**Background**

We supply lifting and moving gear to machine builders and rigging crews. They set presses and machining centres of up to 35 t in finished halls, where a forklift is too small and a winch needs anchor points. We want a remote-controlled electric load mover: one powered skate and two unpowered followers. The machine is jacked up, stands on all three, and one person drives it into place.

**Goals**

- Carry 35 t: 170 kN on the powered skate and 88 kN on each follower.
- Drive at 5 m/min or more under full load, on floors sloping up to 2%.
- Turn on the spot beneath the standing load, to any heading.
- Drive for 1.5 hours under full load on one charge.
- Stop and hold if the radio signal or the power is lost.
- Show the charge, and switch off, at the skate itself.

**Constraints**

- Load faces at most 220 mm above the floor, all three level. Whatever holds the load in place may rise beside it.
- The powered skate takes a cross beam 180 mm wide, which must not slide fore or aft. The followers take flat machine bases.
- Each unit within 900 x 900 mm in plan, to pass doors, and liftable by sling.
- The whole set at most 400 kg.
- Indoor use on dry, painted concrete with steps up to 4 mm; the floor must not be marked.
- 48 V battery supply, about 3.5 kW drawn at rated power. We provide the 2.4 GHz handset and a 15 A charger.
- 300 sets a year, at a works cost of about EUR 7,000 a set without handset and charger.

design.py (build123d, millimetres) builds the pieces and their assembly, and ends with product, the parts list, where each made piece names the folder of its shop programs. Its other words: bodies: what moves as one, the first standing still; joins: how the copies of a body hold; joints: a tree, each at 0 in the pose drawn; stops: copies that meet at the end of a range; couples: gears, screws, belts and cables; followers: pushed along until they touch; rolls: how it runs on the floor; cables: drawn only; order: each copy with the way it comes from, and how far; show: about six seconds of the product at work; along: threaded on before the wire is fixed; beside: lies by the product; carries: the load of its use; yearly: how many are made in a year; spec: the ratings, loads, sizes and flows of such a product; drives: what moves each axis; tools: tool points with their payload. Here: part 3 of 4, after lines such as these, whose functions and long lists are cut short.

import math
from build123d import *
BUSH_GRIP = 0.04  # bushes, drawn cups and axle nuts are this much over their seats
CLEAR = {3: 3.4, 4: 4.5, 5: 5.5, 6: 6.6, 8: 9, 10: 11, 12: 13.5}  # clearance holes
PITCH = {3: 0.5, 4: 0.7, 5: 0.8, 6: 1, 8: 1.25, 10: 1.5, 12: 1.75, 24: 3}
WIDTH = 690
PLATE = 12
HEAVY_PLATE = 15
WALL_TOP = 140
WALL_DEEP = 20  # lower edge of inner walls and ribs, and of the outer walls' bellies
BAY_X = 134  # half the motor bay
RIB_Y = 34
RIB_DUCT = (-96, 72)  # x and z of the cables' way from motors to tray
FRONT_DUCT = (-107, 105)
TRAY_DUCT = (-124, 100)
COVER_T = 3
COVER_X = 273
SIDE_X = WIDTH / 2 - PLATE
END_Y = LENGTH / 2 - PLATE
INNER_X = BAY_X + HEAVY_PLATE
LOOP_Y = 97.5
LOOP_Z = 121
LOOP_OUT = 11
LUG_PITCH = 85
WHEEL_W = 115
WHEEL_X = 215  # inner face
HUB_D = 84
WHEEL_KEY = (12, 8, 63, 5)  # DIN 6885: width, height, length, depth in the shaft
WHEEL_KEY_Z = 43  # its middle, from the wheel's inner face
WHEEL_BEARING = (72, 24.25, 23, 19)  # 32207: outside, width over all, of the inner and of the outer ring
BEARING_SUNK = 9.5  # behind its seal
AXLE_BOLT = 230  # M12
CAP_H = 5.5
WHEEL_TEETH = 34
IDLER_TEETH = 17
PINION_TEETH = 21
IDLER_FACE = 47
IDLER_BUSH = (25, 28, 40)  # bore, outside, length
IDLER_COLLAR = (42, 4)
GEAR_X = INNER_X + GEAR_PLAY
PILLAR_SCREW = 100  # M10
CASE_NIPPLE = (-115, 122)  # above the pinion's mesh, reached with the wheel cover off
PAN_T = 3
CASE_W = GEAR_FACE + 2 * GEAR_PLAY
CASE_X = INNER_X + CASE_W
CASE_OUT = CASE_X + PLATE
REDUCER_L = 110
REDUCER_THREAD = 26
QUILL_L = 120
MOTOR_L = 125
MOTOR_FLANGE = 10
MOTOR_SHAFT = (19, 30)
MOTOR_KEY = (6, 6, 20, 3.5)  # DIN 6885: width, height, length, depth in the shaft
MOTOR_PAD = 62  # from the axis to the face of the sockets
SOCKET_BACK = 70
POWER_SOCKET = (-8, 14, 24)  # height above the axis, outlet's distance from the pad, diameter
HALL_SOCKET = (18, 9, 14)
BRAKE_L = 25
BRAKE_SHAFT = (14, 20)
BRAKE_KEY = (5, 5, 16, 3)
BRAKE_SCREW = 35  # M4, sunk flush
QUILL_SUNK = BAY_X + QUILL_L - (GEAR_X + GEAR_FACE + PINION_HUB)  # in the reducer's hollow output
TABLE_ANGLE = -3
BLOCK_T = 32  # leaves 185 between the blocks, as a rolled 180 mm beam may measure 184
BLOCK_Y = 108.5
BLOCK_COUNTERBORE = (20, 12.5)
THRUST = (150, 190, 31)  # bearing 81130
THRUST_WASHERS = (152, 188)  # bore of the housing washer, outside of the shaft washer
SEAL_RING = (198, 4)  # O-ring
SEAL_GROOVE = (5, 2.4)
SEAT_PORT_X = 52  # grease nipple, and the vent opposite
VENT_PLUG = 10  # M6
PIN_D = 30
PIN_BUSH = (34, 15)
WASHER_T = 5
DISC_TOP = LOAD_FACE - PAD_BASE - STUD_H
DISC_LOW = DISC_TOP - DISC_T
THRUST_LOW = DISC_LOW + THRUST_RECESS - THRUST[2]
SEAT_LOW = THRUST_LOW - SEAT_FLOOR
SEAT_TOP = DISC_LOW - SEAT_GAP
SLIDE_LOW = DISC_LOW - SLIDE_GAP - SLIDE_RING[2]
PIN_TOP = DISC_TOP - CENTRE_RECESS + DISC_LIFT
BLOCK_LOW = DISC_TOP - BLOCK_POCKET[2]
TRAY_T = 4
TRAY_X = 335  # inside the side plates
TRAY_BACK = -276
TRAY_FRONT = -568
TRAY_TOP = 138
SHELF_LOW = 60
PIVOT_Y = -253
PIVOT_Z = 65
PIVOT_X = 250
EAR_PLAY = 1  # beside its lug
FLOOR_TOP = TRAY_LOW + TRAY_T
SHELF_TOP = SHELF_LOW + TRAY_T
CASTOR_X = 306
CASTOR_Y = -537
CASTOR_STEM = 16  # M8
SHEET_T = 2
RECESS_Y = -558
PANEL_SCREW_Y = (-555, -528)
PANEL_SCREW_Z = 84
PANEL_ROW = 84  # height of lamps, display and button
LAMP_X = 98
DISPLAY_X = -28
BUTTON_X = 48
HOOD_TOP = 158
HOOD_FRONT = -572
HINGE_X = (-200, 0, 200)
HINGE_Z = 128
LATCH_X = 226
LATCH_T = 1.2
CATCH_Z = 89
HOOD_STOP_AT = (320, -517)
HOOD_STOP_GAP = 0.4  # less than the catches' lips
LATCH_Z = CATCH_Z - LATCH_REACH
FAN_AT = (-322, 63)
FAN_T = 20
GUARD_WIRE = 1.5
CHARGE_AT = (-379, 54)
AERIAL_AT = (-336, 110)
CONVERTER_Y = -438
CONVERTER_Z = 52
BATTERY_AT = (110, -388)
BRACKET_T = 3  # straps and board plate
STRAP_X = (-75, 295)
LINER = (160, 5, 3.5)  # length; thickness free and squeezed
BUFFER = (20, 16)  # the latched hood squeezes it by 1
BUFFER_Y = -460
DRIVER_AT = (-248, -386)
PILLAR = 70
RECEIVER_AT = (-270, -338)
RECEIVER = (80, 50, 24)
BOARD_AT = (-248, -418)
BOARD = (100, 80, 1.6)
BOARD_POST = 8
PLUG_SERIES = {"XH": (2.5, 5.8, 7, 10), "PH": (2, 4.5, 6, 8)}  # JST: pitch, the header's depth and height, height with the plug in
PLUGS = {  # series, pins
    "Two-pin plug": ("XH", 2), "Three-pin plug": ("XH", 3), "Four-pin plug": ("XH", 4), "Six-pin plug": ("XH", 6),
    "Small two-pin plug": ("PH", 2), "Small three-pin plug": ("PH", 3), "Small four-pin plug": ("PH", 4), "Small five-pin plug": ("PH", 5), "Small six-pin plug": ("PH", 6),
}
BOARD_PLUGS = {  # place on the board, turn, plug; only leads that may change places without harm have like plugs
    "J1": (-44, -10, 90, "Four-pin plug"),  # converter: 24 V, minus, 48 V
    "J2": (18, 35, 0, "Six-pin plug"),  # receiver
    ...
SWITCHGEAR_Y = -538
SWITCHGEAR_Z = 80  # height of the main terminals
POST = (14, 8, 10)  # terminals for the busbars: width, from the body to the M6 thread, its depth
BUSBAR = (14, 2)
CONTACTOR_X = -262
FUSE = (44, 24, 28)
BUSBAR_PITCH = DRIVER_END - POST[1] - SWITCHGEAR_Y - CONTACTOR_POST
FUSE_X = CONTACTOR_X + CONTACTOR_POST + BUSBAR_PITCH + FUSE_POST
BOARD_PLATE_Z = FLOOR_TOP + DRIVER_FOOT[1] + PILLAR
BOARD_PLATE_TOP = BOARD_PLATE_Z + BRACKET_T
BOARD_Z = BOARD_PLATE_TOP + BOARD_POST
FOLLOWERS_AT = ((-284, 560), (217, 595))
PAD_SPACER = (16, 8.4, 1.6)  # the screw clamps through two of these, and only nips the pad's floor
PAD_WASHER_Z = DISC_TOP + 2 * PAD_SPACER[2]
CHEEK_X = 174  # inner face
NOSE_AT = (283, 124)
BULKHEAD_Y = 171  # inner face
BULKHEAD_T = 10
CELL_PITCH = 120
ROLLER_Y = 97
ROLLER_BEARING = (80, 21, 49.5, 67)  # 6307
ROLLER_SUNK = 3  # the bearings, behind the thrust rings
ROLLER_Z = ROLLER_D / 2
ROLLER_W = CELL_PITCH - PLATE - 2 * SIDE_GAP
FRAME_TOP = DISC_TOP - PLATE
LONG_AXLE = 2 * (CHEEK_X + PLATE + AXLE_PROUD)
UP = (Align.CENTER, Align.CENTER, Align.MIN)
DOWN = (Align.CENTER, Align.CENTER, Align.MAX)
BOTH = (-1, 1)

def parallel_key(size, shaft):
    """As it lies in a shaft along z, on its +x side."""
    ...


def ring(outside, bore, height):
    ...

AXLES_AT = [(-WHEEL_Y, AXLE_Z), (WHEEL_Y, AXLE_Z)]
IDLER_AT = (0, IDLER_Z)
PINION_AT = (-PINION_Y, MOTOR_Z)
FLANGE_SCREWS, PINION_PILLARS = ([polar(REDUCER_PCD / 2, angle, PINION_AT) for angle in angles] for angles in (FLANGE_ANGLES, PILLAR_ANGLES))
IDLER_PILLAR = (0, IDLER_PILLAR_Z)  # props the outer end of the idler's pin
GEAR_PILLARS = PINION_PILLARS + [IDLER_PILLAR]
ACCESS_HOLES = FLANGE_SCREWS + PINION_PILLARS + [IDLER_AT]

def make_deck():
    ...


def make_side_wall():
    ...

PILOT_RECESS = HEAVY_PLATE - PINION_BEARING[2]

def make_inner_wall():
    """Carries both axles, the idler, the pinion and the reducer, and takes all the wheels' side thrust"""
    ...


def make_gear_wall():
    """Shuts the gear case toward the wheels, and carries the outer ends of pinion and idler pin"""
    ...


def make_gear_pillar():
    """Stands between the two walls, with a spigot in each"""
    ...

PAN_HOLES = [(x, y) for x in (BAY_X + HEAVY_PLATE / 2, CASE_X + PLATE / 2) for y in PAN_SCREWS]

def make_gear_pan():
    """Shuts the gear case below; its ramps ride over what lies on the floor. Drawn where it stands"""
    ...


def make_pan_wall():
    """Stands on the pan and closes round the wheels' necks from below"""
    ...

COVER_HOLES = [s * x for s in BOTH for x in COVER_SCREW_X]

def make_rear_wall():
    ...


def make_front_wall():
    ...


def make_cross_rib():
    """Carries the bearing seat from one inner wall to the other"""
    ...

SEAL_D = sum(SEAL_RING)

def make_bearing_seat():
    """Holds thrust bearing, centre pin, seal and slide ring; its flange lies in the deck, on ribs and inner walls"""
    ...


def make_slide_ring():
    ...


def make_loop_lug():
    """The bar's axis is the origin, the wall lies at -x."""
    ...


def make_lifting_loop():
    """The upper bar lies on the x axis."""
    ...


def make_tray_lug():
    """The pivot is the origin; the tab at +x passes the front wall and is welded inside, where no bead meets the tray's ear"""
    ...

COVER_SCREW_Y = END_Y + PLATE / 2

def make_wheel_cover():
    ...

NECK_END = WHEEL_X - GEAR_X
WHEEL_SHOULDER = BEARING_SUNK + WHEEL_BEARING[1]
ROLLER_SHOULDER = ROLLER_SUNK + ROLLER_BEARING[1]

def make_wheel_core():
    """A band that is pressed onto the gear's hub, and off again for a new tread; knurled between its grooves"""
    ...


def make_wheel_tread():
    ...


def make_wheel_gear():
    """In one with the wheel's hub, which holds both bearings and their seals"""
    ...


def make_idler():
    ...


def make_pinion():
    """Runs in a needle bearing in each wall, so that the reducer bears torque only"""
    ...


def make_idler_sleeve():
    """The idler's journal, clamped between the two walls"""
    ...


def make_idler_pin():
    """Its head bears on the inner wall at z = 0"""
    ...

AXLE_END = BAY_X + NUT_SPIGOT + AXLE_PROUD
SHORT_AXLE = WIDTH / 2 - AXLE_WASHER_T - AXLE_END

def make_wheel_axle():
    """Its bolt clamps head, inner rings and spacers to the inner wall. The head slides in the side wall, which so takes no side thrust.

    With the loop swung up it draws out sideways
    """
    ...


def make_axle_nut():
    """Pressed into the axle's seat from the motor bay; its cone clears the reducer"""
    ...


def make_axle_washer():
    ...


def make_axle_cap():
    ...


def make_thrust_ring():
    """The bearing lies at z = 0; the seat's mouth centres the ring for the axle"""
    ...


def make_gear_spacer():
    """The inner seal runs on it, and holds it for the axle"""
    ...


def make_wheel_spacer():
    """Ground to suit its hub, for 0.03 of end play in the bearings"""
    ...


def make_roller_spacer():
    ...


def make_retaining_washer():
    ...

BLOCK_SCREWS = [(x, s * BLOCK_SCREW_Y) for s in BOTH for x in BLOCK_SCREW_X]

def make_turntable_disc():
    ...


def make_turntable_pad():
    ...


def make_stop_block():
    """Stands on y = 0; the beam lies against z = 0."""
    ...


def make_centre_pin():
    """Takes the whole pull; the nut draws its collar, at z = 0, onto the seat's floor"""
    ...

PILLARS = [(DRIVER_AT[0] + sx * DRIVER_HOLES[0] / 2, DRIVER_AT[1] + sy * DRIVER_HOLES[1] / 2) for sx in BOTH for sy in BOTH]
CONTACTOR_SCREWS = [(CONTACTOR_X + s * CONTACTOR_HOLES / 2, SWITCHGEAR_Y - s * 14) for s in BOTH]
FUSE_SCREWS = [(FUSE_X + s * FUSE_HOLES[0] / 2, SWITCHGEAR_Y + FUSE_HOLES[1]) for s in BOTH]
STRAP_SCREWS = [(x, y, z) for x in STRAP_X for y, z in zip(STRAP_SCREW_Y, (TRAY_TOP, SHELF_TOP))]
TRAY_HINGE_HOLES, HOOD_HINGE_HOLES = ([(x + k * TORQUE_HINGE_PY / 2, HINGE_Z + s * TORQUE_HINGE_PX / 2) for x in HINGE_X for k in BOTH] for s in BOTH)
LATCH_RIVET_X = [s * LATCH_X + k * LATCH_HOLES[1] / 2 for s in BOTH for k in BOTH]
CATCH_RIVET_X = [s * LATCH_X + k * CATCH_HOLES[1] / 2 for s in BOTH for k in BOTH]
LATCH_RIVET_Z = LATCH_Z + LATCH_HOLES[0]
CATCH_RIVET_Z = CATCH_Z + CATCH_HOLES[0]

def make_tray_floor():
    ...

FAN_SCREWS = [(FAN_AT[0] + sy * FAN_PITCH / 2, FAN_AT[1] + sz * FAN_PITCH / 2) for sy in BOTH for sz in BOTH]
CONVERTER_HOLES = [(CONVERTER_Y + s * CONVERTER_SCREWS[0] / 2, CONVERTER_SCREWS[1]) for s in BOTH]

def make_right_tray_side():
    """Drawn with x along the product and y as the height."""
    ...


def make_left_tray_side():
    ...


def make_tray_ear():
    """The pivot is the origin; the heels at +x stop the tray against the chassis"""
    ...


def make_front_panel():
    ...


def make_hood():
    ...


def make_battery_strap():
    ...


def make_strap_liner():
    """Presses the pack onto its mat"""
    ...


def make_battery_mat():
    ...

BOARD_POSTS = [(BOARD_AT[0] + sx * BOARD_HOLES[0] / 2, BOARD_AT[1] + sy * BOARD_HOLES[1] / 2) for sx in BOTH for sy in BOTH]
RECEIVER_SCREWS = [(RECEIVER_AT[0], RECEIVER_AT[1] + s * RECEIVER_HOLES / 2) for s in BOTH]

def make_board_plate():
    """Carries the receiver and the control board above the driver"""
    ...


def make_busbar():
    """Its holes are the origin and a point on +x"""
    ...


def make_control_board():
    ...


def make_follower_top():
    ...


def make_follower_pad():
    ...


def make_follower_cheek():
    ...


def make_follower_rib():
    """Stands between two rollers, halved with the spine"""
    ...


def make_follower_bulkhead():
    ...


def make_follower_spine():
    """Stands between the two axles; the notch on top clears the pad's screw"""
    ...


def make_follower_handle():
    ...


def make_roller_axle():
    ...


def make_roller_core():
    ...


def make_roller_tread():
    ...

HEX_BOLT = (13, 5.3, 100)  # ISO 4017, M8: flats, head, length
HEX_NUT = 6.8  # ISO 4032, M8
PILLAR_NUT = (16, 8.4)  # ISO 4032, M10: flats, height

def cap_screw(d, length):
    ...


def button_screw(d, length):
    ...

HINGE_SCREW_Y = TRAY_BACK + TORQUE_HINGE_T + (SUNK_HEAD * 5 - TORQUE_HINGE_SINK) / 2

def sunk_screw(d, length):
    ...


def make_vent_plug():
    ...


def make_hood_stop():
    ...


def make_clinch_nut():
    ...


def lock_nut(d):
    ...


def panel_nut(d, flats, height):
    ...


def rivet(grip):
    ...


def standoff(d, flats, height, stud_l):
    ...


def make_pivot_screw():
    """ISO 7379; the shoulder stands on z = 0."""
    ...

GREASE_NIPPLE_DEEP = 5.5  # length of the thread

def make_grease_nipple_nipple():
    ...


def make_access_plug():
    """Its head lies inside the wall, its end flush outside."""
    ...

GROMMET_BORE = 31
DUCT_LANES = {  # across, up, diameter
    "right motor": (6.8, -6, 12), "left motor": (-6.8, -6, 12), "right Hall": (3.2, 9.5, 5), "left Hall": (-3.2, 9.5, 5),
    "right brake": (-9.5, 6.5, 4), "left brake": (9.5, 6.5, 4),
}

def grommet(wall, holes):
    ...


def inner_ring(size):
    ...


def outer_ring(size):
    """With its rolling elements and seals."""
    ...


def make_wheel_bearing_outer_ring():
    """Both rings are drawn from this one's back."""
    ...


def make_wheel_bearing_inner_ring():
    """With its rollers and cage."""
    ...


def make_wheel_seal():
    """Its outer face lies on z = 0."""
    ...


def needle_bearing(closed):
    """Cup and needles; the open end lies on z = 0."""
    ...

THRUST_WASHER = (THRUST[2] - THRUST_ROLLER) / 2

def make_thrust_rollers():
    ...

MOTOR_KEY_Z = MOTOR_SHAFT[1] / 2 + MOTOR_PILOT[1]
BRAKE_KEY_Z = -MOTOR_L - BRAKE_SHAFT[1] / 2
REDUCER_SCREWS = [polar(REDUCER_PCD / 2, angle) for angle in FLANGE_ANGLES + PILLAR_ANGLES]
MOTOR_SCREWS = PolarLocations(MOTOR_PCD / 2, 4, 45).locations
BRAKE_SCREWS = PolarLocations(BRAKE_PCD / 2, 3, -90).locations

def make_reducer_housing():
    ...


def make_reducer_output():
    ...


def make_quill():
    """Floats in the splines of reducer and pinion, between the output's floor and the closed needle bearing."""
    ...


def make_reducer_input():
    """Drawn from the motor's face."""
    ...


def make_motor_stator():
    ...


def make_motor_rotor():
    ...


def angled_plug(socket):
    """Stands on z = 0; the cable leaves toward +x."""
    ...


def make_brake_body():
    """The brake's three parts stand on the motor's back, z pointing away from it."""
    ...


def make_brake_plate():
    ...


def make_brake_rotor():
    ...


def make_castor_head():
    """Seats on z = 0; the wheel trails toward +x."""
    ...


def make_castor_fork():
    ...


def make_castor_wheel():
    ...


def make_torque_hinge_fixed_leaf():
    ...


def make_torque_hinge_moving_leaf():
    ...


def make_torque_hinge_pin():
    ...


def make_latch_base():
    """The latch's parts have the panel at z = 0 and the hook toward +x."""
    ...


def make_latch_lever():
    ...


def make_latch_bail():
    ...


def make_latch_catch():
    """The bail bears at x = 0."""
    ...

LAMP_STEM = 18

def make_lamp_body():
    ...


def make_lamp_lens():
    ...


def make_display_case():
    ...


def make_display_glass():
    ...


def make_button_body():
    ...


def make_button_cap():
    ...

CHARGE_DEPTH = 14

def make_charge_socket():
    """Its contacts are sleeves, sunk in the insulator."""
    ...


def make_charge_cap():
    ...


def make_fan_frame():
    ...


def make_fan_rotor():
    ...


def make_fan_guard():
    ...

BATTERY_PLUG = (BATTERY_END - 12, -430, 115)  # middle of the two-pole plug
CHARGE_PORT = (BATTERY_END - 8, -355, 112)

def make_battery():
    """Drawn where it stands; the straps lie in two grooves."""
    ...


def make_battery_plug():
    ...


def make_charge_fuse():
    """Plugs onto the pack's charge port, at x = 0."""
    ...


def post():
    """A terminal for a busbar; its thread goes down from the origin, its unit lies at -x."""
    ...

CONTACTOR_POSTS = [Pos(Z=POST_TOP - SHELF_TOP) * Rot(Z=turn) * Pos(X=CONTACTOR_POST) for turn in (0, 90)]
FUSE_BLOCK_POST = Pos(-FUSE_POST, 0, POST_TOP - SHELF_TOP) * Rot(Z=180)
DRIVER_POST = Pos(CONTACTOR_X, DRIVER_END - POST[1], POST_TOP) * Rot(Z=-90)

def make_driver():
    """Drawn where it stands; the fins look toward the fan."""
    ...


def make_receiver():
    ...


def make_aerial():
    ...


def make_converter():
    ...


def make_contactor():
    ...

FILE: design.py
def make_fuse_block():
    with BuildPart() as block:
        Box(*FUSE, align=UP)
        fillet(block.edges().group_by(Axis.Z)[-1], 2)
        with BuildSketch():
            with Locations((0, 11)):
                RectangleRounded(FUSE[0], FUSE[1] - 2, 3)
            with Locations(*[(x - FUSE_X, y - SWITCHGEAR_Y) for x, y in FUSE_SCREWS]):
                Circle(CLEAR[4] / 2, mode=Mode.SUBTRACT)
        extrude(amount=3)
        with Locations(Location((0, 0, SWITCHGEAR_Z - SHELF_TOP), (0, 90, 0))):
            Cylinder(14 / 2, FUSE[0] / 2 + 3, align=UP)  # terminal for the battery's lead
        with Locations(FUSE_BLOCK_POST):
            add(post())
    return block.part


def board_plug(name):
    """Header with its keyed plug in it."""
    series, pins = PLUGS[name]
    pitch, depth, header, height = PLUG_SERIES[series]
    with BuildPart() as plug:
        Box(pitch * (pins + 1), depth, header, align=UP)
        Box(pitch * pins + 0.8, depth - 1.6, height, align=UP)
    return plug.part


def make_buffer():
    with BuildPart() as buffer:
        Cone(0.42 * BUFFER[0], BUFFER[0] / 2, BUFFER[1], align=DOWN)
    return buffer.part


# ---------------------------------------------------------------- places


def to_right(x, y, z):
    """z points to +x, y up."""
    return Pos(x, y, z) * Plane.YZ.location


def to_left(x, y, z):
    return Pos(x, y, z) * Rot(Z=180) * Plane.YZ.location


def to_front(x, y, z):
    return Pos(x, y, z) * Plane.XZ.location


def to_rear(x, y, z):
    return Pos(x, y, z) * Rot(Z=180) * Plane.XZ.location


def on_sides(x, spots):
    """Places (y, z) of the right drive at x, and the same of the left one."""
    return [side * to_right(x, y, z) for side in SIDES for y, z in spots]


def meshed(first, phase, second):
    """The turn at which the second gear (y, z, teeth) meshes with the first."""
    line = math.degrees(math.atan2(second[1] - first[1], second[0] - first[0]))
    return (line + 180 - (0.5 - (line - phase) * first[2] / 360) * 360 / second[2]) % (360 / second[2])


FLIP = Rot(X=180)
SIDES = [Location(), Rot(Z=180)]  # the left drive is the right one, turned about the middle
PINION, NEAR, IDLER, FAR = (*PINION_AT, PINION_TEETH), (*AXLES_AT[0], WHEEL_TEETH), (*IDLER_AT, IDLER_TEETH), (*AXLES_AT[1], WHEEL_TEETH)
NEAR_PHASE = meshed(PINION, 0, NEAR)
IDLER_PHASE = meshed(NEAR, NEAR_PHASE, IDLER)
FAR_PHASE = meshed(IDLER, IDLER_PHASE, FAR)
WHEELS = [at * Rot(Z=phase) for at, phase in zip(on_sides(WHEEL_X, AXLES_AT), 2 * [NEAR_PHASE, FAR_PHASE])]
IDLERS = on_sides(INNER_X, [IDLER_AT])
REDUCERS = on_sides(BAY_X, [PINION_AT])
MOTORS = [at * Pos(Z=-REDUCER_L) for at in REDUCERS]
BRAKES = [at * Pos(Z=-MOTOR_L) * Rot(Y=180) for at in MOTORS]
LOOPS = [to_right(sx * (WIDTH / 2 + LOOP_OUT), sy * LOOP_Y, LOOP_Z) for sx in BOTH for sy in BOTH]
LUGS = [Pos(sx * (WIDTH / 2 + LOOP_OUT), sy * LOOP_Y + k * LUG_PITCH / 2, LOOP_Z) * Rot(Z=90 - 90 * sx) * to_front(0, PLATE / 2, 0) for sx in BOTH for sy in BOTH for k in BOTH]
TABLE = Rot(Z=TABLE_ANGLE)
CASTORS = [Pos(s * CASTOR_X, CASTOR_Y, SHELF_LOW) * Rot(Z=-90) for s in BOTH]
HINGES = [to_rear(x, TRAY_BACK, HINGE_Z) * Rot(Z=90) for x in HINGE_X]
LATCHES = [to_front(s * LATCH_X, TRAY_FRONT, LATCH_Z) * Rot(Z=90) for s in BOTH]
LAMPS = [to_front(s * LAMP_X, RECESS_Y, PANEL_ROW) for s in BOTH]
BUTTON = to_front(BUTTON_X, RECESS_Y, PANEL_ROW)
OUTSIDE_X = TRAY_X + TRAY_T
PANEL_SCREWS = [turn(s * OUTSIDE_X, y, PANEL_SCREW_Z) for s, turn in zip(BOTH, (to_left, to_right)) for y in PANEL_SCREW_Y]
FOLLOWERS = [Pos(*at) for at in FOLLOWERS_AT]
ROLLER_AXLES = [at * to_right(0, s * ROLLER_Y, ROLLER_Z) for at in FOLLOWERS for s in BOTH]
ROLLERS = [at * Pos(Z=k * CELL_PITCH - ROLLER_W / 2) for at in ROLLER_AXLES for k in (-1, 0, 1)]
CAPS = [at * turn * Pos(Z=LONG_AXLE / 2) for at in ROLLER_AXLES for turn in (FLIP, Location())]
HUB_ENDS = [at * end for at in WHEELS for end in (Pos(Z=-NECK_END) * FLIP, Pos(Z=WHEEL_W))]
WHEEL_BEARINGS = [at * Pos(Z=-WHEEL_SHOULDER) for at in HUB_ENDS]
ROLLER_BEARINGS = [at * Pos(Z=z) for at in ROLLERS for z in (ROLLER_SUNK, ROLLER_W - ROLLER_SHOULDER)]
THRUST_RINGS = [at * end for at in ROLLERS for end in (Pos(Z=ROLLER_SUNK) * FLIP, Pos(Z=ROLLER_W - ROLLER_SUNK))]
HOOD_STOPS = [Pos(s * HOOD_STOP_AT[0], HOOD_STOP_AT[1]) for s in BOTH]
CONTACTOR_AT = Pos(CONTACTOR_X, SWITCHGEAR_Y, SHELF_TOP)
BUSBARS = [CONTACTOR_AT * at for at in CONTACTOR_POSTS]


def motor_plugs(socket):
    """Both are turned so that their cables leave toward -x."""
    return [at * Location((MOTOR_PAD, socket[0], -SOCKET_BACK), (0, 90, 0)) * Rot(Z=turn) for at, turn in zip(MOTORS, (0, 180))]


def plug_places(name):
    return [Pos(BOARD_AT[0] + x, BOARD_AT[1] + y, BOARD_Z + BOARD[2]) * Rot(Z=turn) for x, y, turn, plug in BOARD_PLUGS.values() if plug == name]


def each(piece, places):
    return [at * piece for at in places]


if __name__ == "__main__":
    assembly = Compound(children=[
        Pos(Z=WALL_TOP) * make_deck(),  # Deck-1
        *each(make_side_wall(), [side * to_right(SIDE_X, 0, 0) for side in SIDES]),  # Side wall
        *each(make_access_plug(), on_sides(SIDE_X, ACCESS_HOLES)),  # Access plug
        *each(make_inner_wall(), [side * to_right(BAY_X, 0, 0) for side in SIDES]),  # Inner wall
        to_front(0, -END_Y, 0) * make_front_wall(),  # Front wall-1
        to_rear(0, END_Y, 0) * make_rear_wall(),  # Rear wall-1
        *each(make_cross_rib(), [to_front(0, s * RIB_Y + PLATE / 2, 0) for s in BOTH]),  # Cross rib
        Pos(Z=SEAT_LOW) * make_bearing_seat(),  # Bearing seat-1
        *each(make_loop_lug(), LUGS),  # Loop lug
        *each(make_lifting_loop(), LOOPS),  # Lifting loop
        *each(make_tray_lug(), [to_right(x, PIVOT_Y, PIVOT_Z) for x in (-PIVOT_X, PIVOT_X - HEAVY_PLATE)]),  # Tray lug
        *each(make_wheel_cover(), [Pos(s * COVER_X, 0, WALL_TOP) for s in BOTH]),  # Wheel cover
        *each(button_screw(4, 10), [Pos(x, s * COVER_SCREW_Y, WALL_TOP + COVER_T) for x in COVER_HOLES for s in BOTH]),  # Cover screw
        *each(grommet(PLATE, [(0, 0, GROMMET_BORE)]), [to_front(x, y, z) for y, (x, z) in ((-END_Y, FRONT_DUCT), (PLATE / 2 - RIB_Y, RIB_DUCT), (PLATE / 2 + RIB_Y, RIB_DUCT))]),  # Chassis grommet
        *each(make_wheel_core(), WHEELS),  # Wheel core
        *each(make_wheel_tread(), WHEELS),  # Wheel tread
        *each(make_wheel_gear(), [at * Pos(Z=-NECK_END) for at in WHEELS]),  # Wheel gear
        *each(parallel_key(WHEEL_KEY, HUB_D), [at * Pos(Z=WHEEL_KEY_Z) for at in WHEELS]),  # Wheel key
        *each(make_wheel_bearing_outer_ring(), WHEEL_BEARINGS),  # Wheel bearing outer ring
        *each(make_wheel_bearing_inner_ring(), WHEEL_BEARINGS),  # Wheel bearing inner ring
        *each(make_wheel_seal(), [at * FLIP for at in HUB_ENDS]),  # Wheel seal
        *each(make_wheel_spacer(), on_sides(GEAR_X + BEARING_SUNK + WHEEL_BEARING[2], AXLES_AT)),  # Wheel spacer
        *each(make_gear_spacer(), on_sides(INNER_X, AXLES_AT)),  # Gear spacer
        *each(make_wheel_axle(), on_sides(AXLE_END, AXLES_AT)),  # Wheel axle
        *each(make_axle_nut(), on_sides(BAY_X, AXLES_AT)),  # Axle nut
        *each(make_axle_washer(), on_sides(AXLE_END + SHORT_AXLE, AXLES_AT)),  # Axle washer
        *each(cap_screw(12, AXLE_BOLT), on_sides(WIDTH / 2, AXLES_AT)),  # Axle bolt
        *each(make_idler_pin(), on_sides(BAY_X, [IDLER_AT])),  # Idler pin
        *each(make_idler_sleeve(), IDLERS),  # Idler sleeve
        *each(make_idler(), [at * Pos(Z=(IDLER_COLLAR[1] + CASE_W - IDLER_FACE) / 2) * Rot(Z=IDLER_PHASE) for at in IDLERS]),  # Idler
        *each(ring(IDLER_BUSH[1] + BUSH_GRIP, IDLER_BUSH[0], IDLER_BUSH[2]), [at * Pos(Z=(IDLER_COLLAR[1] + CASE_W - IDLER_BUSH[2]) / 2) for at in IDLERS]),  # Idler bush
        *each(cap_screw(12, 30), on_sides(CASE_OUT, [IDLER_AT])),  # Idler screw
        *each(make_pinion(), on_sides(GEAR_X, [PINION_AT])),  # Pinion
        *each(make_quill(), [at * Pos(Z=-QUILL_SUNK) for at in REDUCERS]),  # Quill
        *each(needle_bearing(0), on_sides(BAY_X + PILOT_RECESS, [PINION_AT])),  # Open needle bearing
        *each(needle_bearing(1), on_sides(CASE_X, [PINION_AT])),  # Closed needle bearing
        *each(make_gear_wall(), [side * to_right(CASE_X, 0, 0) for side in SIDES]),  # Gear wall
        *each(make_gear_pillar(), on_sides(INNER_X, GEAR_PILLARS)),  # Gear pillar
        *each(cap_screw(10, PILLAR_SCREW), on_sides(CASE_OUT, PINION_PILLARS) + [at * FLIP for at in on_sides(BAY_X, [IDLER_PILLAR])]),  # Pillar screw
        *each(panel_nut(10, *PILLAR_NUT), on_sides(CASE_OUT, [IDLER_PILLAR])),  # Pillar nut
        *each(make_grease_nipple_nipple(), [*on_sides(CASE_OUT, [CASE_NIPPLE]), Pos(SEAT_PORT_X, 0, SEAT_LOW) * FLIP]),  # Grease nipple
        Pos(-SEAT_PORT_X, 0, SEAT_LOW) * FLIP * make_vent_plug(),  # Vent plug-1
        *each(make_gear_pan(), SIDES),  # Gear pan
        *each(make_pan_wall(), [side * to_right(CASE_OUT - PAN_T, 0, 0) for side in SIDES]),  # Pan wall
        *each(button_screw(6, 12), [side * Pos(x, y, WALL_DEEP - PAN_T) * FLIP for side in SIDES for x, y in PAN_HOLES]),  # Pan screw
        *each(make_reducer_housing(), REDUCERS),  # Reducer housing
        *each(make_reducer_output(), REDUCERS),  # Reducer output
        *each(make_reducer_input(), MOTORS),  # Reducer input
        *each(sunk_screw(10, 35), on_sides(INNER_X, FLANGE_SCREWS)),  # Flange screw
        *each(make_motor_stator(), MOTORS),  # Motor stator
        *each(make_motor_rotor(), MOTORS),  # Motor rotor
        *each(angled_plug(POWER_SOCKET), motor_plugs(POWER_SOCKET)),  # Motor plug
        *each(angled_plug(HALL_SOCKET), motor_plugs(HALL_SOCKET)),  # Hall plug
        *each(parallel_key(MOTOR_KEY, MOTOR_SHAFT[0]), [at * Pos(Z=MOTOR_KEY_Z) for at in MOTORS]),  # Motor key
        *each(parallel_key(BRAKE_KEY, BRAKE_SHAFT[0]), [at * Pos(Z=BRAKE_KEY_Z) for at in MOTORS]),  # Brake key
        *each(cap_screw(6, 20), [at * Pos(Z=-MOTOR_FLANGE) * spot * FLIP for at in MOTORS for spot in MOTOR_SCREWS]),  # Motor screw
        *each(make_brake_body(), BRAKES),  # Brake body
        *each(make_brake_plate(), BRAKES),  # Brake plate
        *each(make_brake_rotor(), BRAKES),  # Brake rotor
        *each(sunk_screw(4, BRAKE_SCREW), [at * Pos(Z=BRAKE_L) * spot for at in BRAKES for spot in BRAKE_SCREWS]),  # Brake screw
        Pos(Z=THRUST_LOW) * make_centre_pin(),  # Centre pin-1
        Pos(Z=SEAT_LOW) * FLIP * ring(44, 25, 4),  # Centre washer-1
        Pos(Z=SEAT_LOW - 4) * FLIP * lock_nut(24),  # Centre nut-1
        Pos(Z=THRUST_LOW) * ring(THRUST[1], THRUST_WASHERS[0], THRUST_WASHER),  # Thrust bearing housing washer-1
        Pos(Z=THRUST_LOW + THRUST[2] / 2) * make_thrust_rollers(),  # Thrust bearing rollers-1
        Pos(Z=THRUST_LOW + THRUST[2]) * FLIP * ring(THRUST_WASHERS[1], THRUST[0], THRUST_WASHER),  # Thrust bearing shaft washer-1
        Pos(Z=(SEAT_TOP - SEAL_GROOVE[1] + DISC_LOW) / 2) * Torus(SEAL_D / 2, SEAL_RING[1] / 2),  # Turntable seal-1
        Pos(Z=SLIDE_LOW) * make_slide_ring(),  # Slide ring-1
        Pos(Z=PIN_TOP) * make_retaining_washer(),  # Retaining washer-1
        Pos(Z=PIN_TOP + WASHER_T) * button_screw(10, 20),  # Retaining screw-1
        TABLE * Pos(Z=DISC_LOW) * make_turntable_disc(),  # Turntable disc-1
        Pos(Z=DISC_LOW + 1) * ring(PIN_BUSH[0] + BUSH_GRIP, PIN_D, PIN_BUSH[1]),  # Centre bush-1
        TABLE * Pos(Z=DISC_TOP) * make_turntable_pad(),  # Turntable pad-1
        *each(make_stop_block(), [TABLE * side * to_front(0, BLOCK_T / 2 - BLOCK_Y, BLOCK_LOW) for side in SIDES]),  # Stop block
        *each(cap_screw(12, 30), [TABLE * Pos(x, y, DISC_LOW + BLOCK_COUNTERBORE[1]) * FLIP for x, y in BLOCK_SCREWS]),  # Block screw
        Location() * make_tray_floor(),  # Tray floor-1
        to_right(-OUTSIDE_X, 0, 0) * make_left_tray_side(),  # Left tray side-1
        to_right(TRAY_X, 0, 0) * make_right_tray_side(),  # Right tray side-1
        *each(make_tray_ear(), [to_right(x, PIVOT_Y, PIVOT_Z) for x in (-PIVOT_X - EAR_PLAY - HEAVY_PLATE, PIVOT_X + EAR_PLAY)]),  # Tray ear
        *each(make_pivot_screw(), [to_left(-PIVOT_X, PIVOT_Y, PIVOT_Z), to_right(PIVOT_X, PIVOT_Y, PIVOT_Z)]),  # Pivot screw
        to_front(TRAY_DUCT[0], TRAY_BACK, TRAY_DUCT[1]) * grommet(TRAY_T, DUCT_LANES.values()),  # Tray grommet-1
        *each(make_castor_head(), CASTORS),  # Castor head
        *each(make_castor_fork(), CASTORS),  # Castor fork
        *each(make_castor_wheel(), CASTORS),  # Castor wheel
        *each(lock_nut(8), [at * Pos(Z=TRAY_T) for at in CASTORS]),  # Castor nut
        Location() * make_front_panel(),  # Front panel-1
        *each(button_screw(4, 12), PANEL_SCREWS),  # Panel screw
        *each(lock_nut(4), [at * Pos(Z=-TRAY_T - SHEET_T) * FLIP for at in PANEL_SCREWS] + [to_right(FAN_T - TRAY_X, y, z) for y, z in FAN_SCREWS]),  # Lock nut
        *each(make_lamp_body(), LAMPS),  # Lamp body
        *each(make_lamp_lens(), LAMPS),  # Lamp lens
        *each(panel_nut(10, 16, 5), [at * Pos(Z=-SHEET_T) * FLIP for at in LAMPS]),  # Lamp nut
        to_front(DISPLAY_X, RECESS_Y, PANEL_ROW) * make_display_case(),  # Display case-1
        to_front(DISPLAY_X, RECESS_Y, PANEL_ROW) * make_display_glass(),  # Display glass-1
        BUTTON * make_button_body(),  # Button body-1
        BUTTON * make_button_cap(),  # Button cap-1
        BUTTON * Pos(Z=-SHEET_T) * FLIP * panel_nut(22, 25, 3),  # Button nut-1
        *each(make_latch_base(), LATCHES),  # Latch base
        *each(make_latch_lever(), LATCHES),  # Latch lever
        *each(make_latch_bail(), LATCHES),  # Latch bail
        *each(make_latch_catch(), [to_front(s * LATCH_X, HOOD_FRONT, CATCH_Z) * Rot(Z=90) for s in BOTH]),  # Latch catch
        Location() * make_hood(),  # Hood-1
        *each(make_torque_hinge_fixed_leaf(), HINGES),  # Hinge fixed leaf
        *each(make_torque_hinge_moving_leaf(), HINGES),  # Hinge moving leaf
        *each(make_torque_hinge_pin(), HINGES),  # Hinge pin
        *each(sunk_screw(5, 16), [to_rear(x, HINGE_SCREW_Y, z) for x, z in TRAY_HINGE_HOLES + HOOD_HINGE_HOLES]),  # Hinge screw
        *each(make_clinch_nut(), [to_front(x, TRAY_BACK - TRAY_T, z) for x, z in TRAY_HINGE_HOLES]),  # Clinch nut
        *each(lock_nut(5), [to_front(x, TRAY_BACK - SHEET_T, z) for x, z in HOOD_HINGE_HOLES]),  # Hinge nut
        *each(rivet(LATCH_T + SHEET_T), [to_front(x, TRAY_FRONT - LATCH_T, LATCH_RIVET_Z) for x in LATCH_RIVET_X]),  # Rivet
        *each(rivet(LATCH_T + SHEET_T), [to_front(x, HOOD_FRONT - LATCH_T, CATCH_RIVET_Z) for x in CATCH_RIVET_X]),  # Rivet
        to_right(-TRAY_X, *FAN_AT) * make_fan_frame(),  # Fan frame-1
        to_right(-TRAY_X, *FAN_AT) * make_fan_rotor(),  # Fan rotor-1
        to_left(-OUTSIDE_X, *FAN_AT) * make_fan_guard(),  # Fan guard-1
        *each(button_screw(4, 35), [to_left(-OUTSIDE_X - GUARD_WIRE, y, z) for y, z in FAN_SCREWS]),  # Fan screw
        to_left(-OUTSIDE_X, *CHARGE_AT) * make_charge_socket(),  # Charge socket-1
        to_left(-OUTSIDE_X, *CHARGE_AT) * make_charge_cap(),  # Charge socket cap-1
        to_right(-TRAY_X, *CHARGE_AT) * panel_nut(16, 19, 3),  # Charge socket nut-1
        to_right(-TRAY_X, CONVERTER_Y, CONVERTER_Z) * make_converter(),  # Converter-1
        Location() * make_driver(),  # Motor driver-1
        *each(standoff(4, 7, PILLAR, 8), [Pos(x, y, BOARD_PLATE_Z - PILLAR) for x, y in PILLARS]),  # Pillar
        Pos(*DRIVER_AT, BOARD_PLATE_Z) * make_board_plate(),  # Board plate-1
        Pos(*RECEIVER_AT, BOARD_PLATE_TOP) * make_receiver(),  # Receiver-1
        to_left(RECEIVER_AT[0] - RECEIVER[0] / 2, *AERIAL_AT) * make_aerial(),  # Aerial-1
        *each(standoff(3, 5.5, BOARD_POST, 6), [Pos(x, y, BOARD_Z - BOARD_POST) for x, y in BOARD_POSTS]),  # Board post
        Pos(*BOARD_AT, BOARD_Z) * make_control_board(),  # Control board-1
        *each(board_plug("Two-pin plug"), plug_places("Two-pin plug")),  # Two-pin plug
        *each(board_plug("Three-pin plug"), plug_places("Three-pin plug")),  # Three-pin plug
        *each(board_plug("Four-pin plug"), plug_places("Four-pin plug")),  # Four-pin plug
        *each(board_plug("Six-pin plug"), plug_places("Six-pin plug")),  # Six-pin plug
        *each(board_plug("Small two-pin plug"), plug_places("Small two-pin plug")),  # Small two-pin plug
        *each(board_plug("Small three-pin plug"), plug_places("Small three-pin plug")),  # Small three-pin plug
        *each(board_plug("Small four-pin plug"), plug_places("Small four-pin plug")),  # Small four-pin plug
        *each(board_plug("Small five-pin plug"), plug_places("Small five-pin plug")),  # Small five-pin plug
        *each(board_plug("Small six-pin plug"), plug_places("Small six-pin plug")),  # Small six-pin plug

        *each(button_screw(3, 6), [Pos(x, y, BOARD_Z + BOARD[2]) for x, y in BOARD_POSTS] + [Pos(x, y, BOARD_PLATE_TOP + 2) for x, y in RECEIVER_SCREWS]),  # Board screw
        CONTACTOR_AT * make_contactor(),  # Contactor-1
        Pos(FUSE_X, SWITCHGEAR_Y, SHELF_TOP) * make_fuse_block(),  # Fuse block-1
        *each(make_busbar(), BUSBARS),  # Busbar
        *each(button_screw(6, 10), [at * Pos(x, 0, BUSBAR[1]) for at in BUSBARS for x in (0, BUSBAR_PITCH)]),  # Busbar screw
        *each(button_screw(4, 10), [to_left(-OUTSIDE_X, y, z) for y, z in CONVERTER_HOLES]),  # Converter screw
        *each(button_screw(4, 8), [Pos(x, y, BOARD_PLATE_TOP) for x, y in PILLARS]),  # Unit screw
        *each(button_screw(4, 8), [Pos(x, y, SHELF_TOP + 3) for x, y in CONTACTOR_SCREWS + FUSE_SCREWS]),  # Unit screw
        Pos(*BATTERY_AT, FLOOR_TOP) * make_battery_mat(),  # Battery mat-1
        Location() * make_battery(),  # Battery-1
        Pos(*BATTERY_PLUG) * make_battery_plug(),  # Battery plug-1
        Pos(X=-8) * Pos(*CHARGE_PORT) * make_charge_fuse(),  # Charge fuse-1
        *each(make_battery_strap(), [Pos(X=x) for x in STRAP_X]),  # Battery strap
        *each(make_strap_liner(), [Pos(x, BATTERY_AT[1], TRAY_TOP - LINER[1]) for x in STRAP_X]),  # Strap liner
        *each(button_screw(4, 8), [Pos(x, y, z + BRACKET_T) for x, y, z in STRAP_SCREWS]),  # Unit screw
        *each(make_buffer(), [Pos(x, BUFFER_Y, TRAY_TOP + BRACKET_T) * FLIP for x in STRAP_X]),  # Hood buffer
        *each(make_hood_stop(), [at * Pos(Z=HOOD_TOP - SHEET_T - HOOD_STOP_GAP - HEX_BOLT[1]) for at in HOOD_STOPS]),  # Hood stop
        *each(panel_nut(8, HEX_BOLT[0], HEX_NUT), [at * Pos(Z=z) for at in HOOD_STOPS for z in (SHELF_TOP, SHELF_LOW - HEX_NUT)]),  # Hood stop nut
        *each(make_follower_top(), [at * Pos(Z=FRAME_TOP) for at in FOLLOWERS]),  # Follower top
        *each(make_follower_cheek(), [at * to_right(x, 0, 0) for at in FOLLOWERS for x in (CHEEK_X, -CHEEK_X - PLATE)]),  # Follower cheek
        *each(make_follower_rib(), [at * to_right((s * CELL_PITCH - PLATE) / 2, 0, 0) for at in FOLLOWERS for s in BOTH]),  # Follower rib
        *each(make_follower_bulkhead(), [at * side * to_front(0, -BULKHEAD_Y, 0) for at in FOLLOWERS for side in SIDES]),  # Follower bulkhead
        *each(make_follower_spine(), [at * to_front(0, BULKHEAD_T / 2, 0) for at in FOLLOWERS]),  # Follower spine
        *each(make_follower_handle(), [at * to_right(-CHEEK_X, s * NOSE_AT[0], NOSE_AT[1]) for at in FOLLOWERS for s in BOTH]),  # Follower handle
        *each(make_follower_pad(), [at * Pos(Z=DISC_TOP) for at in FOLLOWERS]),  # Follower pad
        *each(ring(*PAD_SPACER), [at * Pos(Z=DISC_TOP + k * PAD_SPACER[2]) for at in FOLLOWERS for k in (0, 1)]),  # Pad spacer
        *each(ring(24, 8.4, 2), [at * Pos(Z=PAD_WASHER_Z) for at in FOLLOWERS]),  # Pad washer
        *each(button_screw(8, 16), [at * Pos(Z=PAD_WASHER_Z + 2) for at in FOLLOWERS]),  # Pad screw
        *each(make_roller_axle(), [at * Pos(Z=-LONG_AXLE / 2) for at in ROLLER_AXLES]),  # Roller axle
        *each(make_roller_core(), ROLLERS),  # Roller core
        *each(make_roller_tread(), ROLLERS),  # Roller tread
        *each(outer_ring(ROLLER_BEARING), ROLLER_BEARINGS),  # Roller bearing outer ring
        *each(inner_ring(ROLLER_BEARING), ROLLER_BEARINGS),  # Roller bearing inner ring
        *each(make_roller_spacer(), [at * Pos(Z=ROLLER_SHOULDER) for at in ROLLERS]),  # Roller spacer
        *each(make_thrust_ring(), THRUST_RINGS),  # Thrust ring
        *each(make_axle_cap(), CAPS),  # Axle cap
        *each(cap_screw(10, 20), [at * Pos(Z=CAP_H) for at in CAPS]),  # Axle screw
    ])

# ---------------------------------------------------------------- product

ORANGE = "#e07a14 paint"
BLACK = "black paint"
PRIMED = "grey paint"
S355 = "structural steel S355"
S235 = "mild steel S235"
DC01 = "steel DC01"
GEAR_STEEL = "case-hardening steel 16MnCr5"
AXLE_STEEL = "alloy steel 42CrMo4"
TREAD = ("TPU", "#a3201a plastic")

MADE = {
    "Deck": (S355, ORANGE), "Side wall": (S355, ORANGE), "Inner wall": (S355, ORANGE), "Front wall": (S355, ORANGE), "Rear wall": (S355, ORANGE),
    "Cross rib": (S355, ORANGE), "Bearing seat": (S355, ORANGE), "Loop lug": (S355, ORANGE), "Lifting loop": (S235, ORANGE), "Tray lug": (S355, ORANGE),
    "Wheel cover": (S235, BLACK), "Gear wall": (S355, BLACK), "Gear pillar": ("steel C45", "blackened steel"), "Gear pan": (S235, BLACK), "Pan wall": (S235, BLACK),
    "Wheel core": ("steel C45", PRIMED), "Wheel tread": TREAD, "Wheel gear": (GEAR_STEEL, "steel"), "Idler": (GEAR_STEEL, "steel"),
    "Pinion": (GEAR_STEEL, "steel"), "Idler pin": (AXLE_STEEL, "steel"), "Idler sleeve": (AXLE_STEEL, "steel"), "Wheel axle": (AXLE_STEEL, "blackened steel"),
    "Axle nut": (AXLE_STEEL, "blackened steel"), "Axle washer": (S355, ORANGE), "Axle cap": ("steel C45", "zinc steel"),
    "Wheel spacer": (S235, "steel"), "Gear spacer": ("steel C45", "steel"), "Thrust ring": (S235, "steel"), "Retaining washer": (S355, "blackened steel"),
    "Slide ring": ("acetal (POM)", "black plastic"), "Busbar": ("copper", "red paint"),
    "Centre pin": (AXLE_STEEL, "steel"), "Turntable disc": (S355, BLACK), "Turntable pad": ("rubber NR", "black rubber"), "Stop block": (S355, BLACK),
    "Tray floor": (S235, BLACK), "Left tray side": (S235, BLACK), "Right tray side": (S235, BLACK), "Tray ear": (S355, BLACK), "Front panel": ("stainless steel 304", "stainless steel"),
    "Hood": (DC01, ORANGE), "Battery strap": (S235, BLACK), "Strap liner": ("foam", "black rubber"), "Battery mat": ("rubber EPDM", "black rubber"),
    "Board plate": (S235, BLACK), "Control board": ("FR4", "green"),
    "Follower top": (S355, ORANGE), "Follower cheek": (S355, ORANGE), "Follower rib": (S355, ORANGE), "Follower bulkhead": (S355, ORANGE),
    "Follower spine": (S355, ORANGE), "Follower handle": (S235, ORANGE), "Follower pad": ("rubber NR", "black rubber"), "Roller axle": (AXLE_STEEL, "blackened steel"),
    "Roller core": ("aluminium 6061-T6", PRIMED), "Roller tread": TREAD, "Roller spacer": (S235, "steel"),
}


def unit(name, material, finish, grams, threads=()):
    return {"bought": name, "material": material, "finish": finish, "grams": grams, **({"threads": list(threads)} if threads else {})}


def thread(d, start, length, male=False, pitch=None):
    """Along z from the start."""
    x, y, z = start
    return {"male": male, "d": d, "pitch": pitch or PITCH[d], "from": [x, y, z], "to": [x, y, z + length]}


def post_threads(places):
    return [thread(6, tuple(at.position), -POST[2]) for at in places]


REDUCER = "heavy-duty planetary reducer 120, three stages, 180:1, 800 N m, 1200 N m peak, hollow splined output 6 x 28 x 34, lip seals"
MOTOR = "brushless motor 48 V 1500 W 3000 rpm, 4500 rpm at most, Hall sensors, rear shaft, steel rear shield faced for the brake, angled plugs"
BRAKE = "flat spring-applied brake 4 N m, 24 V, bore 14, 84 x 25"
THRUST_BEARING = "cylindrical roller thrust bearing 81130, 150 x 190 x 31, 1000 kN static"
WHEEL_BEARING_NAME = "taper roller bearing 32207, 35 x 72 x 24.25, 78 kN static"
ROLLER_BEARING_NAME = "sealed ball bearing 6307-2RS C3, 35 x 80 x 21, 19 kN static"
CASTOR = "swivel castor, stem, polyurethane 35 x 18, M8 x 16, 30 kg"
LATCH = "toggle latch 56 x 27, wire bail, zinc steel, 500 N"
HINGE = "torque hinge 50 x 50, left, 2.5 N m, for M5"
LAMP_NAME = "LED spot lamp 24 V 3 W, blue, M10 stem"
DISPLAY_NAME = "battery gauge for a 48 V lithium pack, LCD, snap-in 68 x 28"
BUTTON_NAME = "stainless power switch 22 mm, push on, push off, 60 V 5 A"
CHARGE_NAME = "charging socket 16 mm with screw cap, 2 + 3 shrouded sleeves, 60 V 15 A"
FAN = "axial fan 70 x 70 x 20, 24 V 2 W"
PACK = "lithium battery pack 48 V 60 Ah with protection board, thermistor, 120 A plug, and charge plug with 15 A fuse and blocking diode"
RADIO = "radio receiver 2.4 GHz 24 V with stop relay and stub aerial"

BOUGHT = {
    "Cover screw": {"bought": "ISO7380 M4x10", "finish": "blackened steel"},
    "Axle screw": {"bought": "ISO4762 M10x20", "finish": "blackened steel"},
    "Axle bolt": {"bought": f"ISO4762 M12x{AXLE_BOLT}", "finish": "blackened steel"},
    "Idler screw": {"bought": "ISO4762 M12x30"},
    "Pillar screw": {"bought": f"ISO4762 M10x{PILLAR_SCREW}"},
    "Pillar nut": {"bought": "ISO4032 M10", "finish": "blackened steel"},  # class 12
    "Pan screw": {"bought": "ISO7380 M6x12", "finish": "blackened steel"},
    "Busbar screw": {"bought": "ISO7380 M6x10"},
    "Vent plug": {"bought": f"ISO4026 M6x{VENT_PLUG}"},
    "Hood stop": {"bought": "ISO4017 M8x100", "finish": "blackened steel"},
    "Hood stop nut": {"bought": "ISO4032 M8", "finish": "blackened steel"},
    "Turntable seal": {"bought": "ORING 198x4"},
    "Centre washer": {"bought": "ISO7089 M24"},
    "Centre nut": {"bought": "ISO7040 M24"},
    "Retaining screw": {"bought": "ISO7380 M10x20", "finish": "blackened steel"},
    "Flange screw": {"bought": "ISO10642 M10x35"},
    "Motor screw": {"bought": "ISO4762 M6x20"},
    "Brake screw": {"bought": f"ISO10642 M4x{BRAKE_SCREW}"},
    "Block screw": {"bought": "ISO4762 M12x30"},  # class 12.9, as all cap screws
    "Castor nut": {"bought": "ISO7040 M8"},
    "Lamp nut": {"bought": "ISO4035 M10x1"},
    "Panel screw": {"bought": "ISO7380 M4x12", "finish": "zinc steel"},
    "Lock nut": {"bought": "ISO10511 M4"},
    "Rivet": {"bought": "RIVET 3x3.2"},
    "Hinge screw": {"bought": "ISO10642 M5x16", "finish": "blackened steel"},
    "Hinge nut": {"bought": "ISO7040 M5"},
    "Clinch nut": {"bought": "CLINCH M5"},
    "Fan screw": {"bought": "ISO7380 M4x35", "finish": "zinc steel"},
    "Board screw": {"bought": "ISO7380 M3x6"},
    "Unit screw": {"bought": "ISO7380 M4x8"},
    "Converter screw": {"bought": "ISO7380 M4x10", "finish": "blackened steel"},
    "Pad spacer": {"bought": "ISO7089 M8"},
    "Pad screw": {"bought": "ISO7380 M8x16", "finish": "blackened steel"},
    "Hood buffer": {"bought": "FOOT 20x16"},
    "Pad washer": unit("large washer ISO7093 M8, 24 x 2", "steel", "blackened steel", 6),
    "Pivot screw": unit("shoulder screw 12 x 20, M10, ISO 7379, 12.9", "steel", "blackened steel", 43, [thread(10, (0, 0, 0), -16, male=True)]),
    "Grease nipple": unit("grease nipple M6, DIN 71412 A, straight", "zinc steel", "zinc steel", 3.1, [thread(6, (0, 0, -GREASE_NIPPLE_DEEP), GREASE_NIPPLE_DEEP, male=True)]),
    "Access plug": unit("push-in rubber plug for a 12 mm hole, 12 long", "rubber", "#e07a14 plastic", 0.8),
    "Quill": unit(f"splined shaft ISO 14, 6 x 28 x 34, {QUILL_L} long, tempered", AXLE_STEEL, "steel", 700),
    "Wheel key": unit("round-ended key 12 x 8 x 63 to DIN 6885", "steel C45", "bright steel", 45),
    "Motor key": unit("round-ended key 6 x 6 x 20 to DIN 6885", "steel C45", "bright steel", 5),
    "Brake key": unit("round-ended key 5 x 5 x 16 to DIN 6885", "steel C45", "bright steel", 3),
    "Pillar": unit("male-female hexagon standoff M4 x 70 + 8, brass", "brass", "brass", 25, [thread(4, (0, 0, 0), -8, male=True), thread(4, (0, 0, PILLAR), -8)]),
    "Board post": unit("male-female hexagon standoff M3 x 8 + 6, brass", "brass", "brass", 2, [thread(3, (0, 0, 0), -6, male=True), thread(3, (0, 0, BOARD_POST), -6)]),
    "Chassis grommet": unit("rubber grommet for a 36 mm hole, 12 mm wall", "rubber", "black rubber", 7),
    "Tray grommet": unit("split rubber grommet with strain relief for six cables, 36 mm hole, 4 mm panel", "rubber", "black rubber", 8),
    "Idler bush": unit("wrapped composite bush 25 x 28 x 40", "steel strip with bronze and PTFE lining", "bronze", 38),
    "Centre bush": unit("wrapped composite bush 30 x 34 x 15", "steel strip with bronze and PTFE lining", "bronze", 23),
    "Open needle bearing": unit("drawn cup needle bearing HK4512, 45 x 52 x 12, 30 kN static", "bearing steel 100Cr6", "bright steel", 33),
    "Closed needle bearing": unit("closed needle bearing BK4512, 45 x 52 x 12, 30 kN static", "bearing steel 100Cr6", "bright steel", 45),
    "Wheel seal": unit("rotary shaft seal 45 x 72 x 8, type A, nbr", "rubber", "black rubber", 38),
    "Wheel bearing outer ring": unit(WHEEL_BEARING_NAME, "bearing steel 100Cr6", "ground steel", 142),
    "Wheel bearing inner ring": unit(WHEEL_BEARING_NAME, "bearing steel 100Cr6", "ground steel", 288),
    "Roller bearing outer ring": unit(ROLLER_BEARING_NAME, "bearing steel 100Cr6", "ground steel", 320),
    "Roller bearing inner ring": unit(ROLLER_BEARING_NAME, "bearing steel 100Cr6", "ground steel", 140),
    "Thrust bearing housing washer": unit(THRUST_BEARING, "bearing steel 100Cr6", "ground steel", 760),
    "Thrust bearing rollers": unit(THRUST_BEARING, "bearing steel 100Cr6", "bright steel", 600),
    "Thrust bearing shaft washer": unit(THRUST_BEARING, "bearing steel 100Cr6", "ground steel", 750),
    "Reducer housing": unit(REDUCER, "steel", "grey paint", 5200, [thread(6, (at.position.X, at.position.Y, -REDUCER_L), 14) for at in MOTOR_SCREWS] + [thread(10, (*at, 0), -REDUCER_THREAD) for at in REDUCER_SCREWS]),
    "Reducer output": unit(REDUCER, "steel", "ground steel", 1700),
    "Reducer input": unit(REDUCER, "steel", "ground steel", 1200),
    "Motor stator": unit(MOTOR, "aluminium, steel and copper", "black paint", 4600, [thread(4, (at.position.X, at.position.Y, -MOTOR_L), 11) for at in BRAKE_SCREWS]),
    "Motor rotor": unit(MOTOR, "steel", "steel", 2000),
    "Motor plug": unit(MOTOR, "zinc", "nickel", 80),
    "Hall plug": unit(MOTOR, "PA6", "black plastic", 15),
    "Brake body": unit(BRAKE, "mild steel S235", "zinc steel", 613),
    "Brake plate": unit(BRAKE, "mild steel S235", "grey steel", 112),
    "Brake rotor": unit(BRAKE, "steel hub, aluminium disc with linings", "black", 80),
    "Castor head": unit(CASTOR, "zinc steel", "zinc steel", 26, [thread(8, (0, 0, 0), CASTOR_STEM, male=True)]),
    "Castor fork": unit(CASTOR, "zinc steel", "zinc steel", 32),
    "Castor wheel": unit(CASTOR, "polyurethane", "#d2601a plastic", 15),
    "Latch base": unit(LATCH, "zinc steel", "zinc steel", 6),
    "Latch lever": unit(LATCH, "zinc steel", "zinc steel", 10),
    "Latch bail": unit(LATCH, "zinc steel", "zinc steel", 3.3),
    "Latch catch": unit("catch plate for toggle latch 56, 24 wide, zinc steel", "zinc steel", "zinc steel", 4),
    "Hinge fixed leaf": unit(HINGE, "zinc die-cast", "black powder coated", 60.1),
    "Hinge moving leaf": unit(HINGE, "zinc die-cast", "black powder coated", 49.2),
    "Hinge pin": unit(HINGE, "stainless steel 303", "stainless steel", 10.9),
    "Lamp body": unit(LAMP_NAME, "aluminium", "black", 20, [thread(10, (0, 0, 0), -LAMP_STEM, male=True, pitch=1)]),
    "Lamp lens": unit(LAMP_NAME, "acrylic", "white plastic", 2),
    "Display case": unit(DISPLAY_NAME, "ABS", "black plastic", 28),
    "Display glass": unit(DISPLAY_NAME, "glass", "#35605a plastic", 2),
    "Button body": unit(BUTTON_NAME, "stainless steel 304", "stainless steel", 29, [thread(22, (0, 0, 0), -16, male=True, pitch=1)]),
    "Button cap": unit(BUTTON_NAME, "stainless steel 304", "stainless steel", 5),
    "Button nut": unit(BUTTON_NAME, "nickel brass", "nickel", 5, [thread(22, (0, 0, 0), 3, pitch=1)]),
    "Charge socket": unit(CHARGE_NAME, "zinc", "nickel", 14, [thread(16, (0, 0, 0), -CHARGE_DEPTH, male=True, pitch=1), thread(15, (0, 0, 2), 5, male=True, pitch=1)]),
    "Charge socket cap": unit(CHARGE_NAME, "zinc", "nickel", 5, [thread(15, (0, 0, 2), 5, pitch=1)]),
    "Charge socket nut": unit(CHARGE_NAME, "zinc", "nickel", 3, [thread(16, (0, 0, 0), 3, pitch=1)]),
    "Fan frame": unit(FAN, "PBT-GF30", "black plastic", 38),
    "Fan rotor": unit(FAN, "PBT-GF30", "black plastic", 22),
    "Fan guard": unit("finger guard for a 70 mm fan", "steel", "zinc steel", 20),
    "Converter": unit("DC-DC converter 48 V to 24 V, 5 A, potted", "aluminium", "black", 160, [thread(4, (y - CONVERTER_Y, z - CONVERTER_Z, 0), 8) for y, z in CONVERTER_HOLES]),
    "Motor driver": unit("dual-channel brushless motor driver 48 V, 2 x 80 A, 50 A a channel from the battery at most, fused precharge input, with plugs", "aluminium", "black", 1400, post_threads([DRIVER_POST])),
    "Receiver": unit(RADIO, "ABS", "black plastic", 110),
    "Aerial": unit(RADIO, "brass", "nickel", 8),
    "Contactor": unit("DC contactor 150 A, coil 24 V 6 W", "PA6-GF30", "black plastic", 200, post_threads(CONTACTOR_POSTS)),
    "Fuse block": unit("fuse block with 100 A slow and 5 A fuses, 58 V", "PA6-GF30", "black plastic", 70, post_threads([FUSE_BLOCK_POST])),
    "Battery": unit(PACK, "steel case with cells", "dark grey paint", 22000),
    "Battery plug": unit(PACK, "PC", "red plastic", 60),
    "Charge fuse": unit(PACK, "PC", "black plastic", 15),
    "Two-pin plug": unit("JST XH header and plug, 2 pins, 3 A", "PA6", "white plastic", 0.5),
    "Three-pin plug": unit("JST XH header and plug, 3 pins, 3 A", "PA6", "white plastic", 0.7),
    "Four-pin plug": unit("JST XH header and plug, 4 pins, 3 A", "PA6", "white plastic", 0.9),
    "Six-pin plug": unit("JST XH header and plug, 6 pins, 3 A", "PA6", "white plastic", 1.3),
    "Small two-pin plug": unit("JST PH header and plug, 2 pins, 2 A", "PA6", "white plastic", 0.3),
    "Small three-pin plug": unit("JST PH header and plug, 3 pins, 2 A", "PA6", "white plastic", 0.4),
    "Small four-pin plug": unit("JST PH header and plug, 4 pins, 2 A", "PA6", "white plastic", 0.5),
    "Small five-pin plug": unit("JST PH header and plug, 5 pins, 2 A", "PA6", "white plastic", 0.6),
    "Small six-pin plug": unit("JST PH header and plug, 6 pins, 2 A", "PA6", "white plastic", 0.7),
}


def named(name, *numbers):
    return [f"{name}-{n}" for n in numbers]


def batch(name, k, count):
    """The k-th set of so many copies, k from 1."""
    return named(name, *range((k - 1) * count + 1, k * count + 1))


def point(at):
    return [round(c, 3) for c in at.position]


# ---------------------------------------------------------------- bodies and joints

X, Y, Z = [1, 0, 0], [0, 1, 0], [0, 0, 1]
HANDS = {1: "right", 2: "left"}  # of the drives
ENDS = {1: "left", 2: "right"}  # of latches, lamps and castors
WHEEL_NAMES = {1: "right front wheel", 2: "right rear wheel", 3: "left rear wheel", 4: "left front wheel"}  # the odd ones mesh with a pinion
ROLLER_NUMBERS = range(1, len(ROLLERS) + 1)
LOOP_NUMBERS = range(1, len(LOOPS) + 1)
LATCH_OPEN = 130
BAIL_OPEN = 150
LOOP_SWING = 180
BUTTON_TRAVEL = 3
BOARD_HEADERS = [copy for name in PLUGS for copy in batch(name, 1, len(plug_places(name)))]

TRAY = (
    ["Tray floor-1", "Left tray side-1", "Right tray side-1", "Tray grommet-1", "Front panel-1", "Display case-1", "Display glass-1", "Button body-1", "Button nut-1"]
    + ["Fan frame-1", "Fan guard-1", "Charge socket-1", "Charge socket cap-1", "Charge socket nut-1", "Converter-1", "Motor driver-1", "Board plate-1", "Receiver-1", "Aerial-1"]
    + ["Control board-1", "Contactor-1", "Fuse block-1", "Battery mat-1", "Battery-1", "Battery plug-1", "Charge fuse-1"]
    + [copy for name in ("Tray ear", "Castor head", "Castor nut", "Lamp body", "Lamp lens", "Lamp nut", "Latch base") for copy in batch(name, 1, 2)]
    + [copy for name in ("Converter screw", "Busbar", "Battery strap", "Strap liner", "Hood buffer", "Hood stop") for copy in batch(name, 1, 2)]
    + [copy for name in ("Hinge fixed leaf", "Hinge pin") for copy in batch(name, 1, 3)]
    + [copy for name in ("Panel screw", "Rivet", "Fan screw", "Pillar", "Board post", "Busbar screw", "Hood stop nut") for copy in batch(name, 1, 4)]
    + [copy for name in ("Hinge screw", "Clinch nut", "Board screw") for copy in batch(name, 1, 6)]
    + batch("Lock nut", 1, 8) + BOARD_HEADERS + batch("Unit screw", 1, 12)
)

BODIES = {
    "chassis": ["Deck-1"],
    "turntable": ["Turntable disc-1", "Centre bush-1", "Turntable pad-1", "Thrust bearing shaft washer-1", *batch("Stop block", 1, 2), *batch("Block screw", 1, 8)],
    "thrust cage": ["Thrust bearing rollers-1"],
    **{name: [f"Wheel core-{k}", f"Wheel tread-{k}", f"Wheel gear-{k}", f"Wheel key-{k}", *batch("Wheel bearing outer ring", k, 2), *batch("Wheel seal", k, 2)] for k, name in WHEEL_NAMES.items()},
    **{f"{hand} idler": [f"Idler-{k}", f"Idler bush-{k}"] for k, hand in HANDS.items()},
    **{f"{hand} pinion": [f"{name}-{k}" for name in ("Pinion", "Quill", "Reducer output")] for k, hand in HANDS.items()},
    **{f"{hand} rotor": [f"{name}-{k}" for name in ("Motor rotor", "Reducer input", "Motor key", "Brake key", "Brake rotor")] for k, hand in HANDS.items()},
    **{f"loop {k}": [f"Lifting loop-{k}"] for k in LOOP_NUMBERS},
    "tray": TRAY,
    "hood": ["Hood-1", *batch("Latch catch", 1, 2), *batch("Rivet", 2, 4), *batch("Hinge moving leaf", 1, 3), *batch("Hinge screw", 2, 6), *batch("Hinge nut", 1, 6)],
    **{f"{end} {part.lower()}": [f"{part}-{k}"] for k, end in ENDS.items() for part in ("Latch lever", "Latch bail", "Castor fork", "Castor wheel")},
    "fan": ["Fan rotor-1"],
    "button": ["Button cap-1"],
    **{f"roller {k}": [f"Roller core-{k}", f"Roller tread-{k}", *batch("Roller bearing outer ring", k, 2)] for k in ROLLER_NUMBERS},
}


def hinge(name, on, at, axis, **more):
    return {"name": name, "type": "hinge", "on": on, "moves": name, "at": at, "axis": axis, **more}


LATCHES_OPEN = {f"{end} latch {part}": angle for end in ENDS.values() for part, angle in (("lever", LATCH_OPEN), ("bail", BAIL_OPEN))}
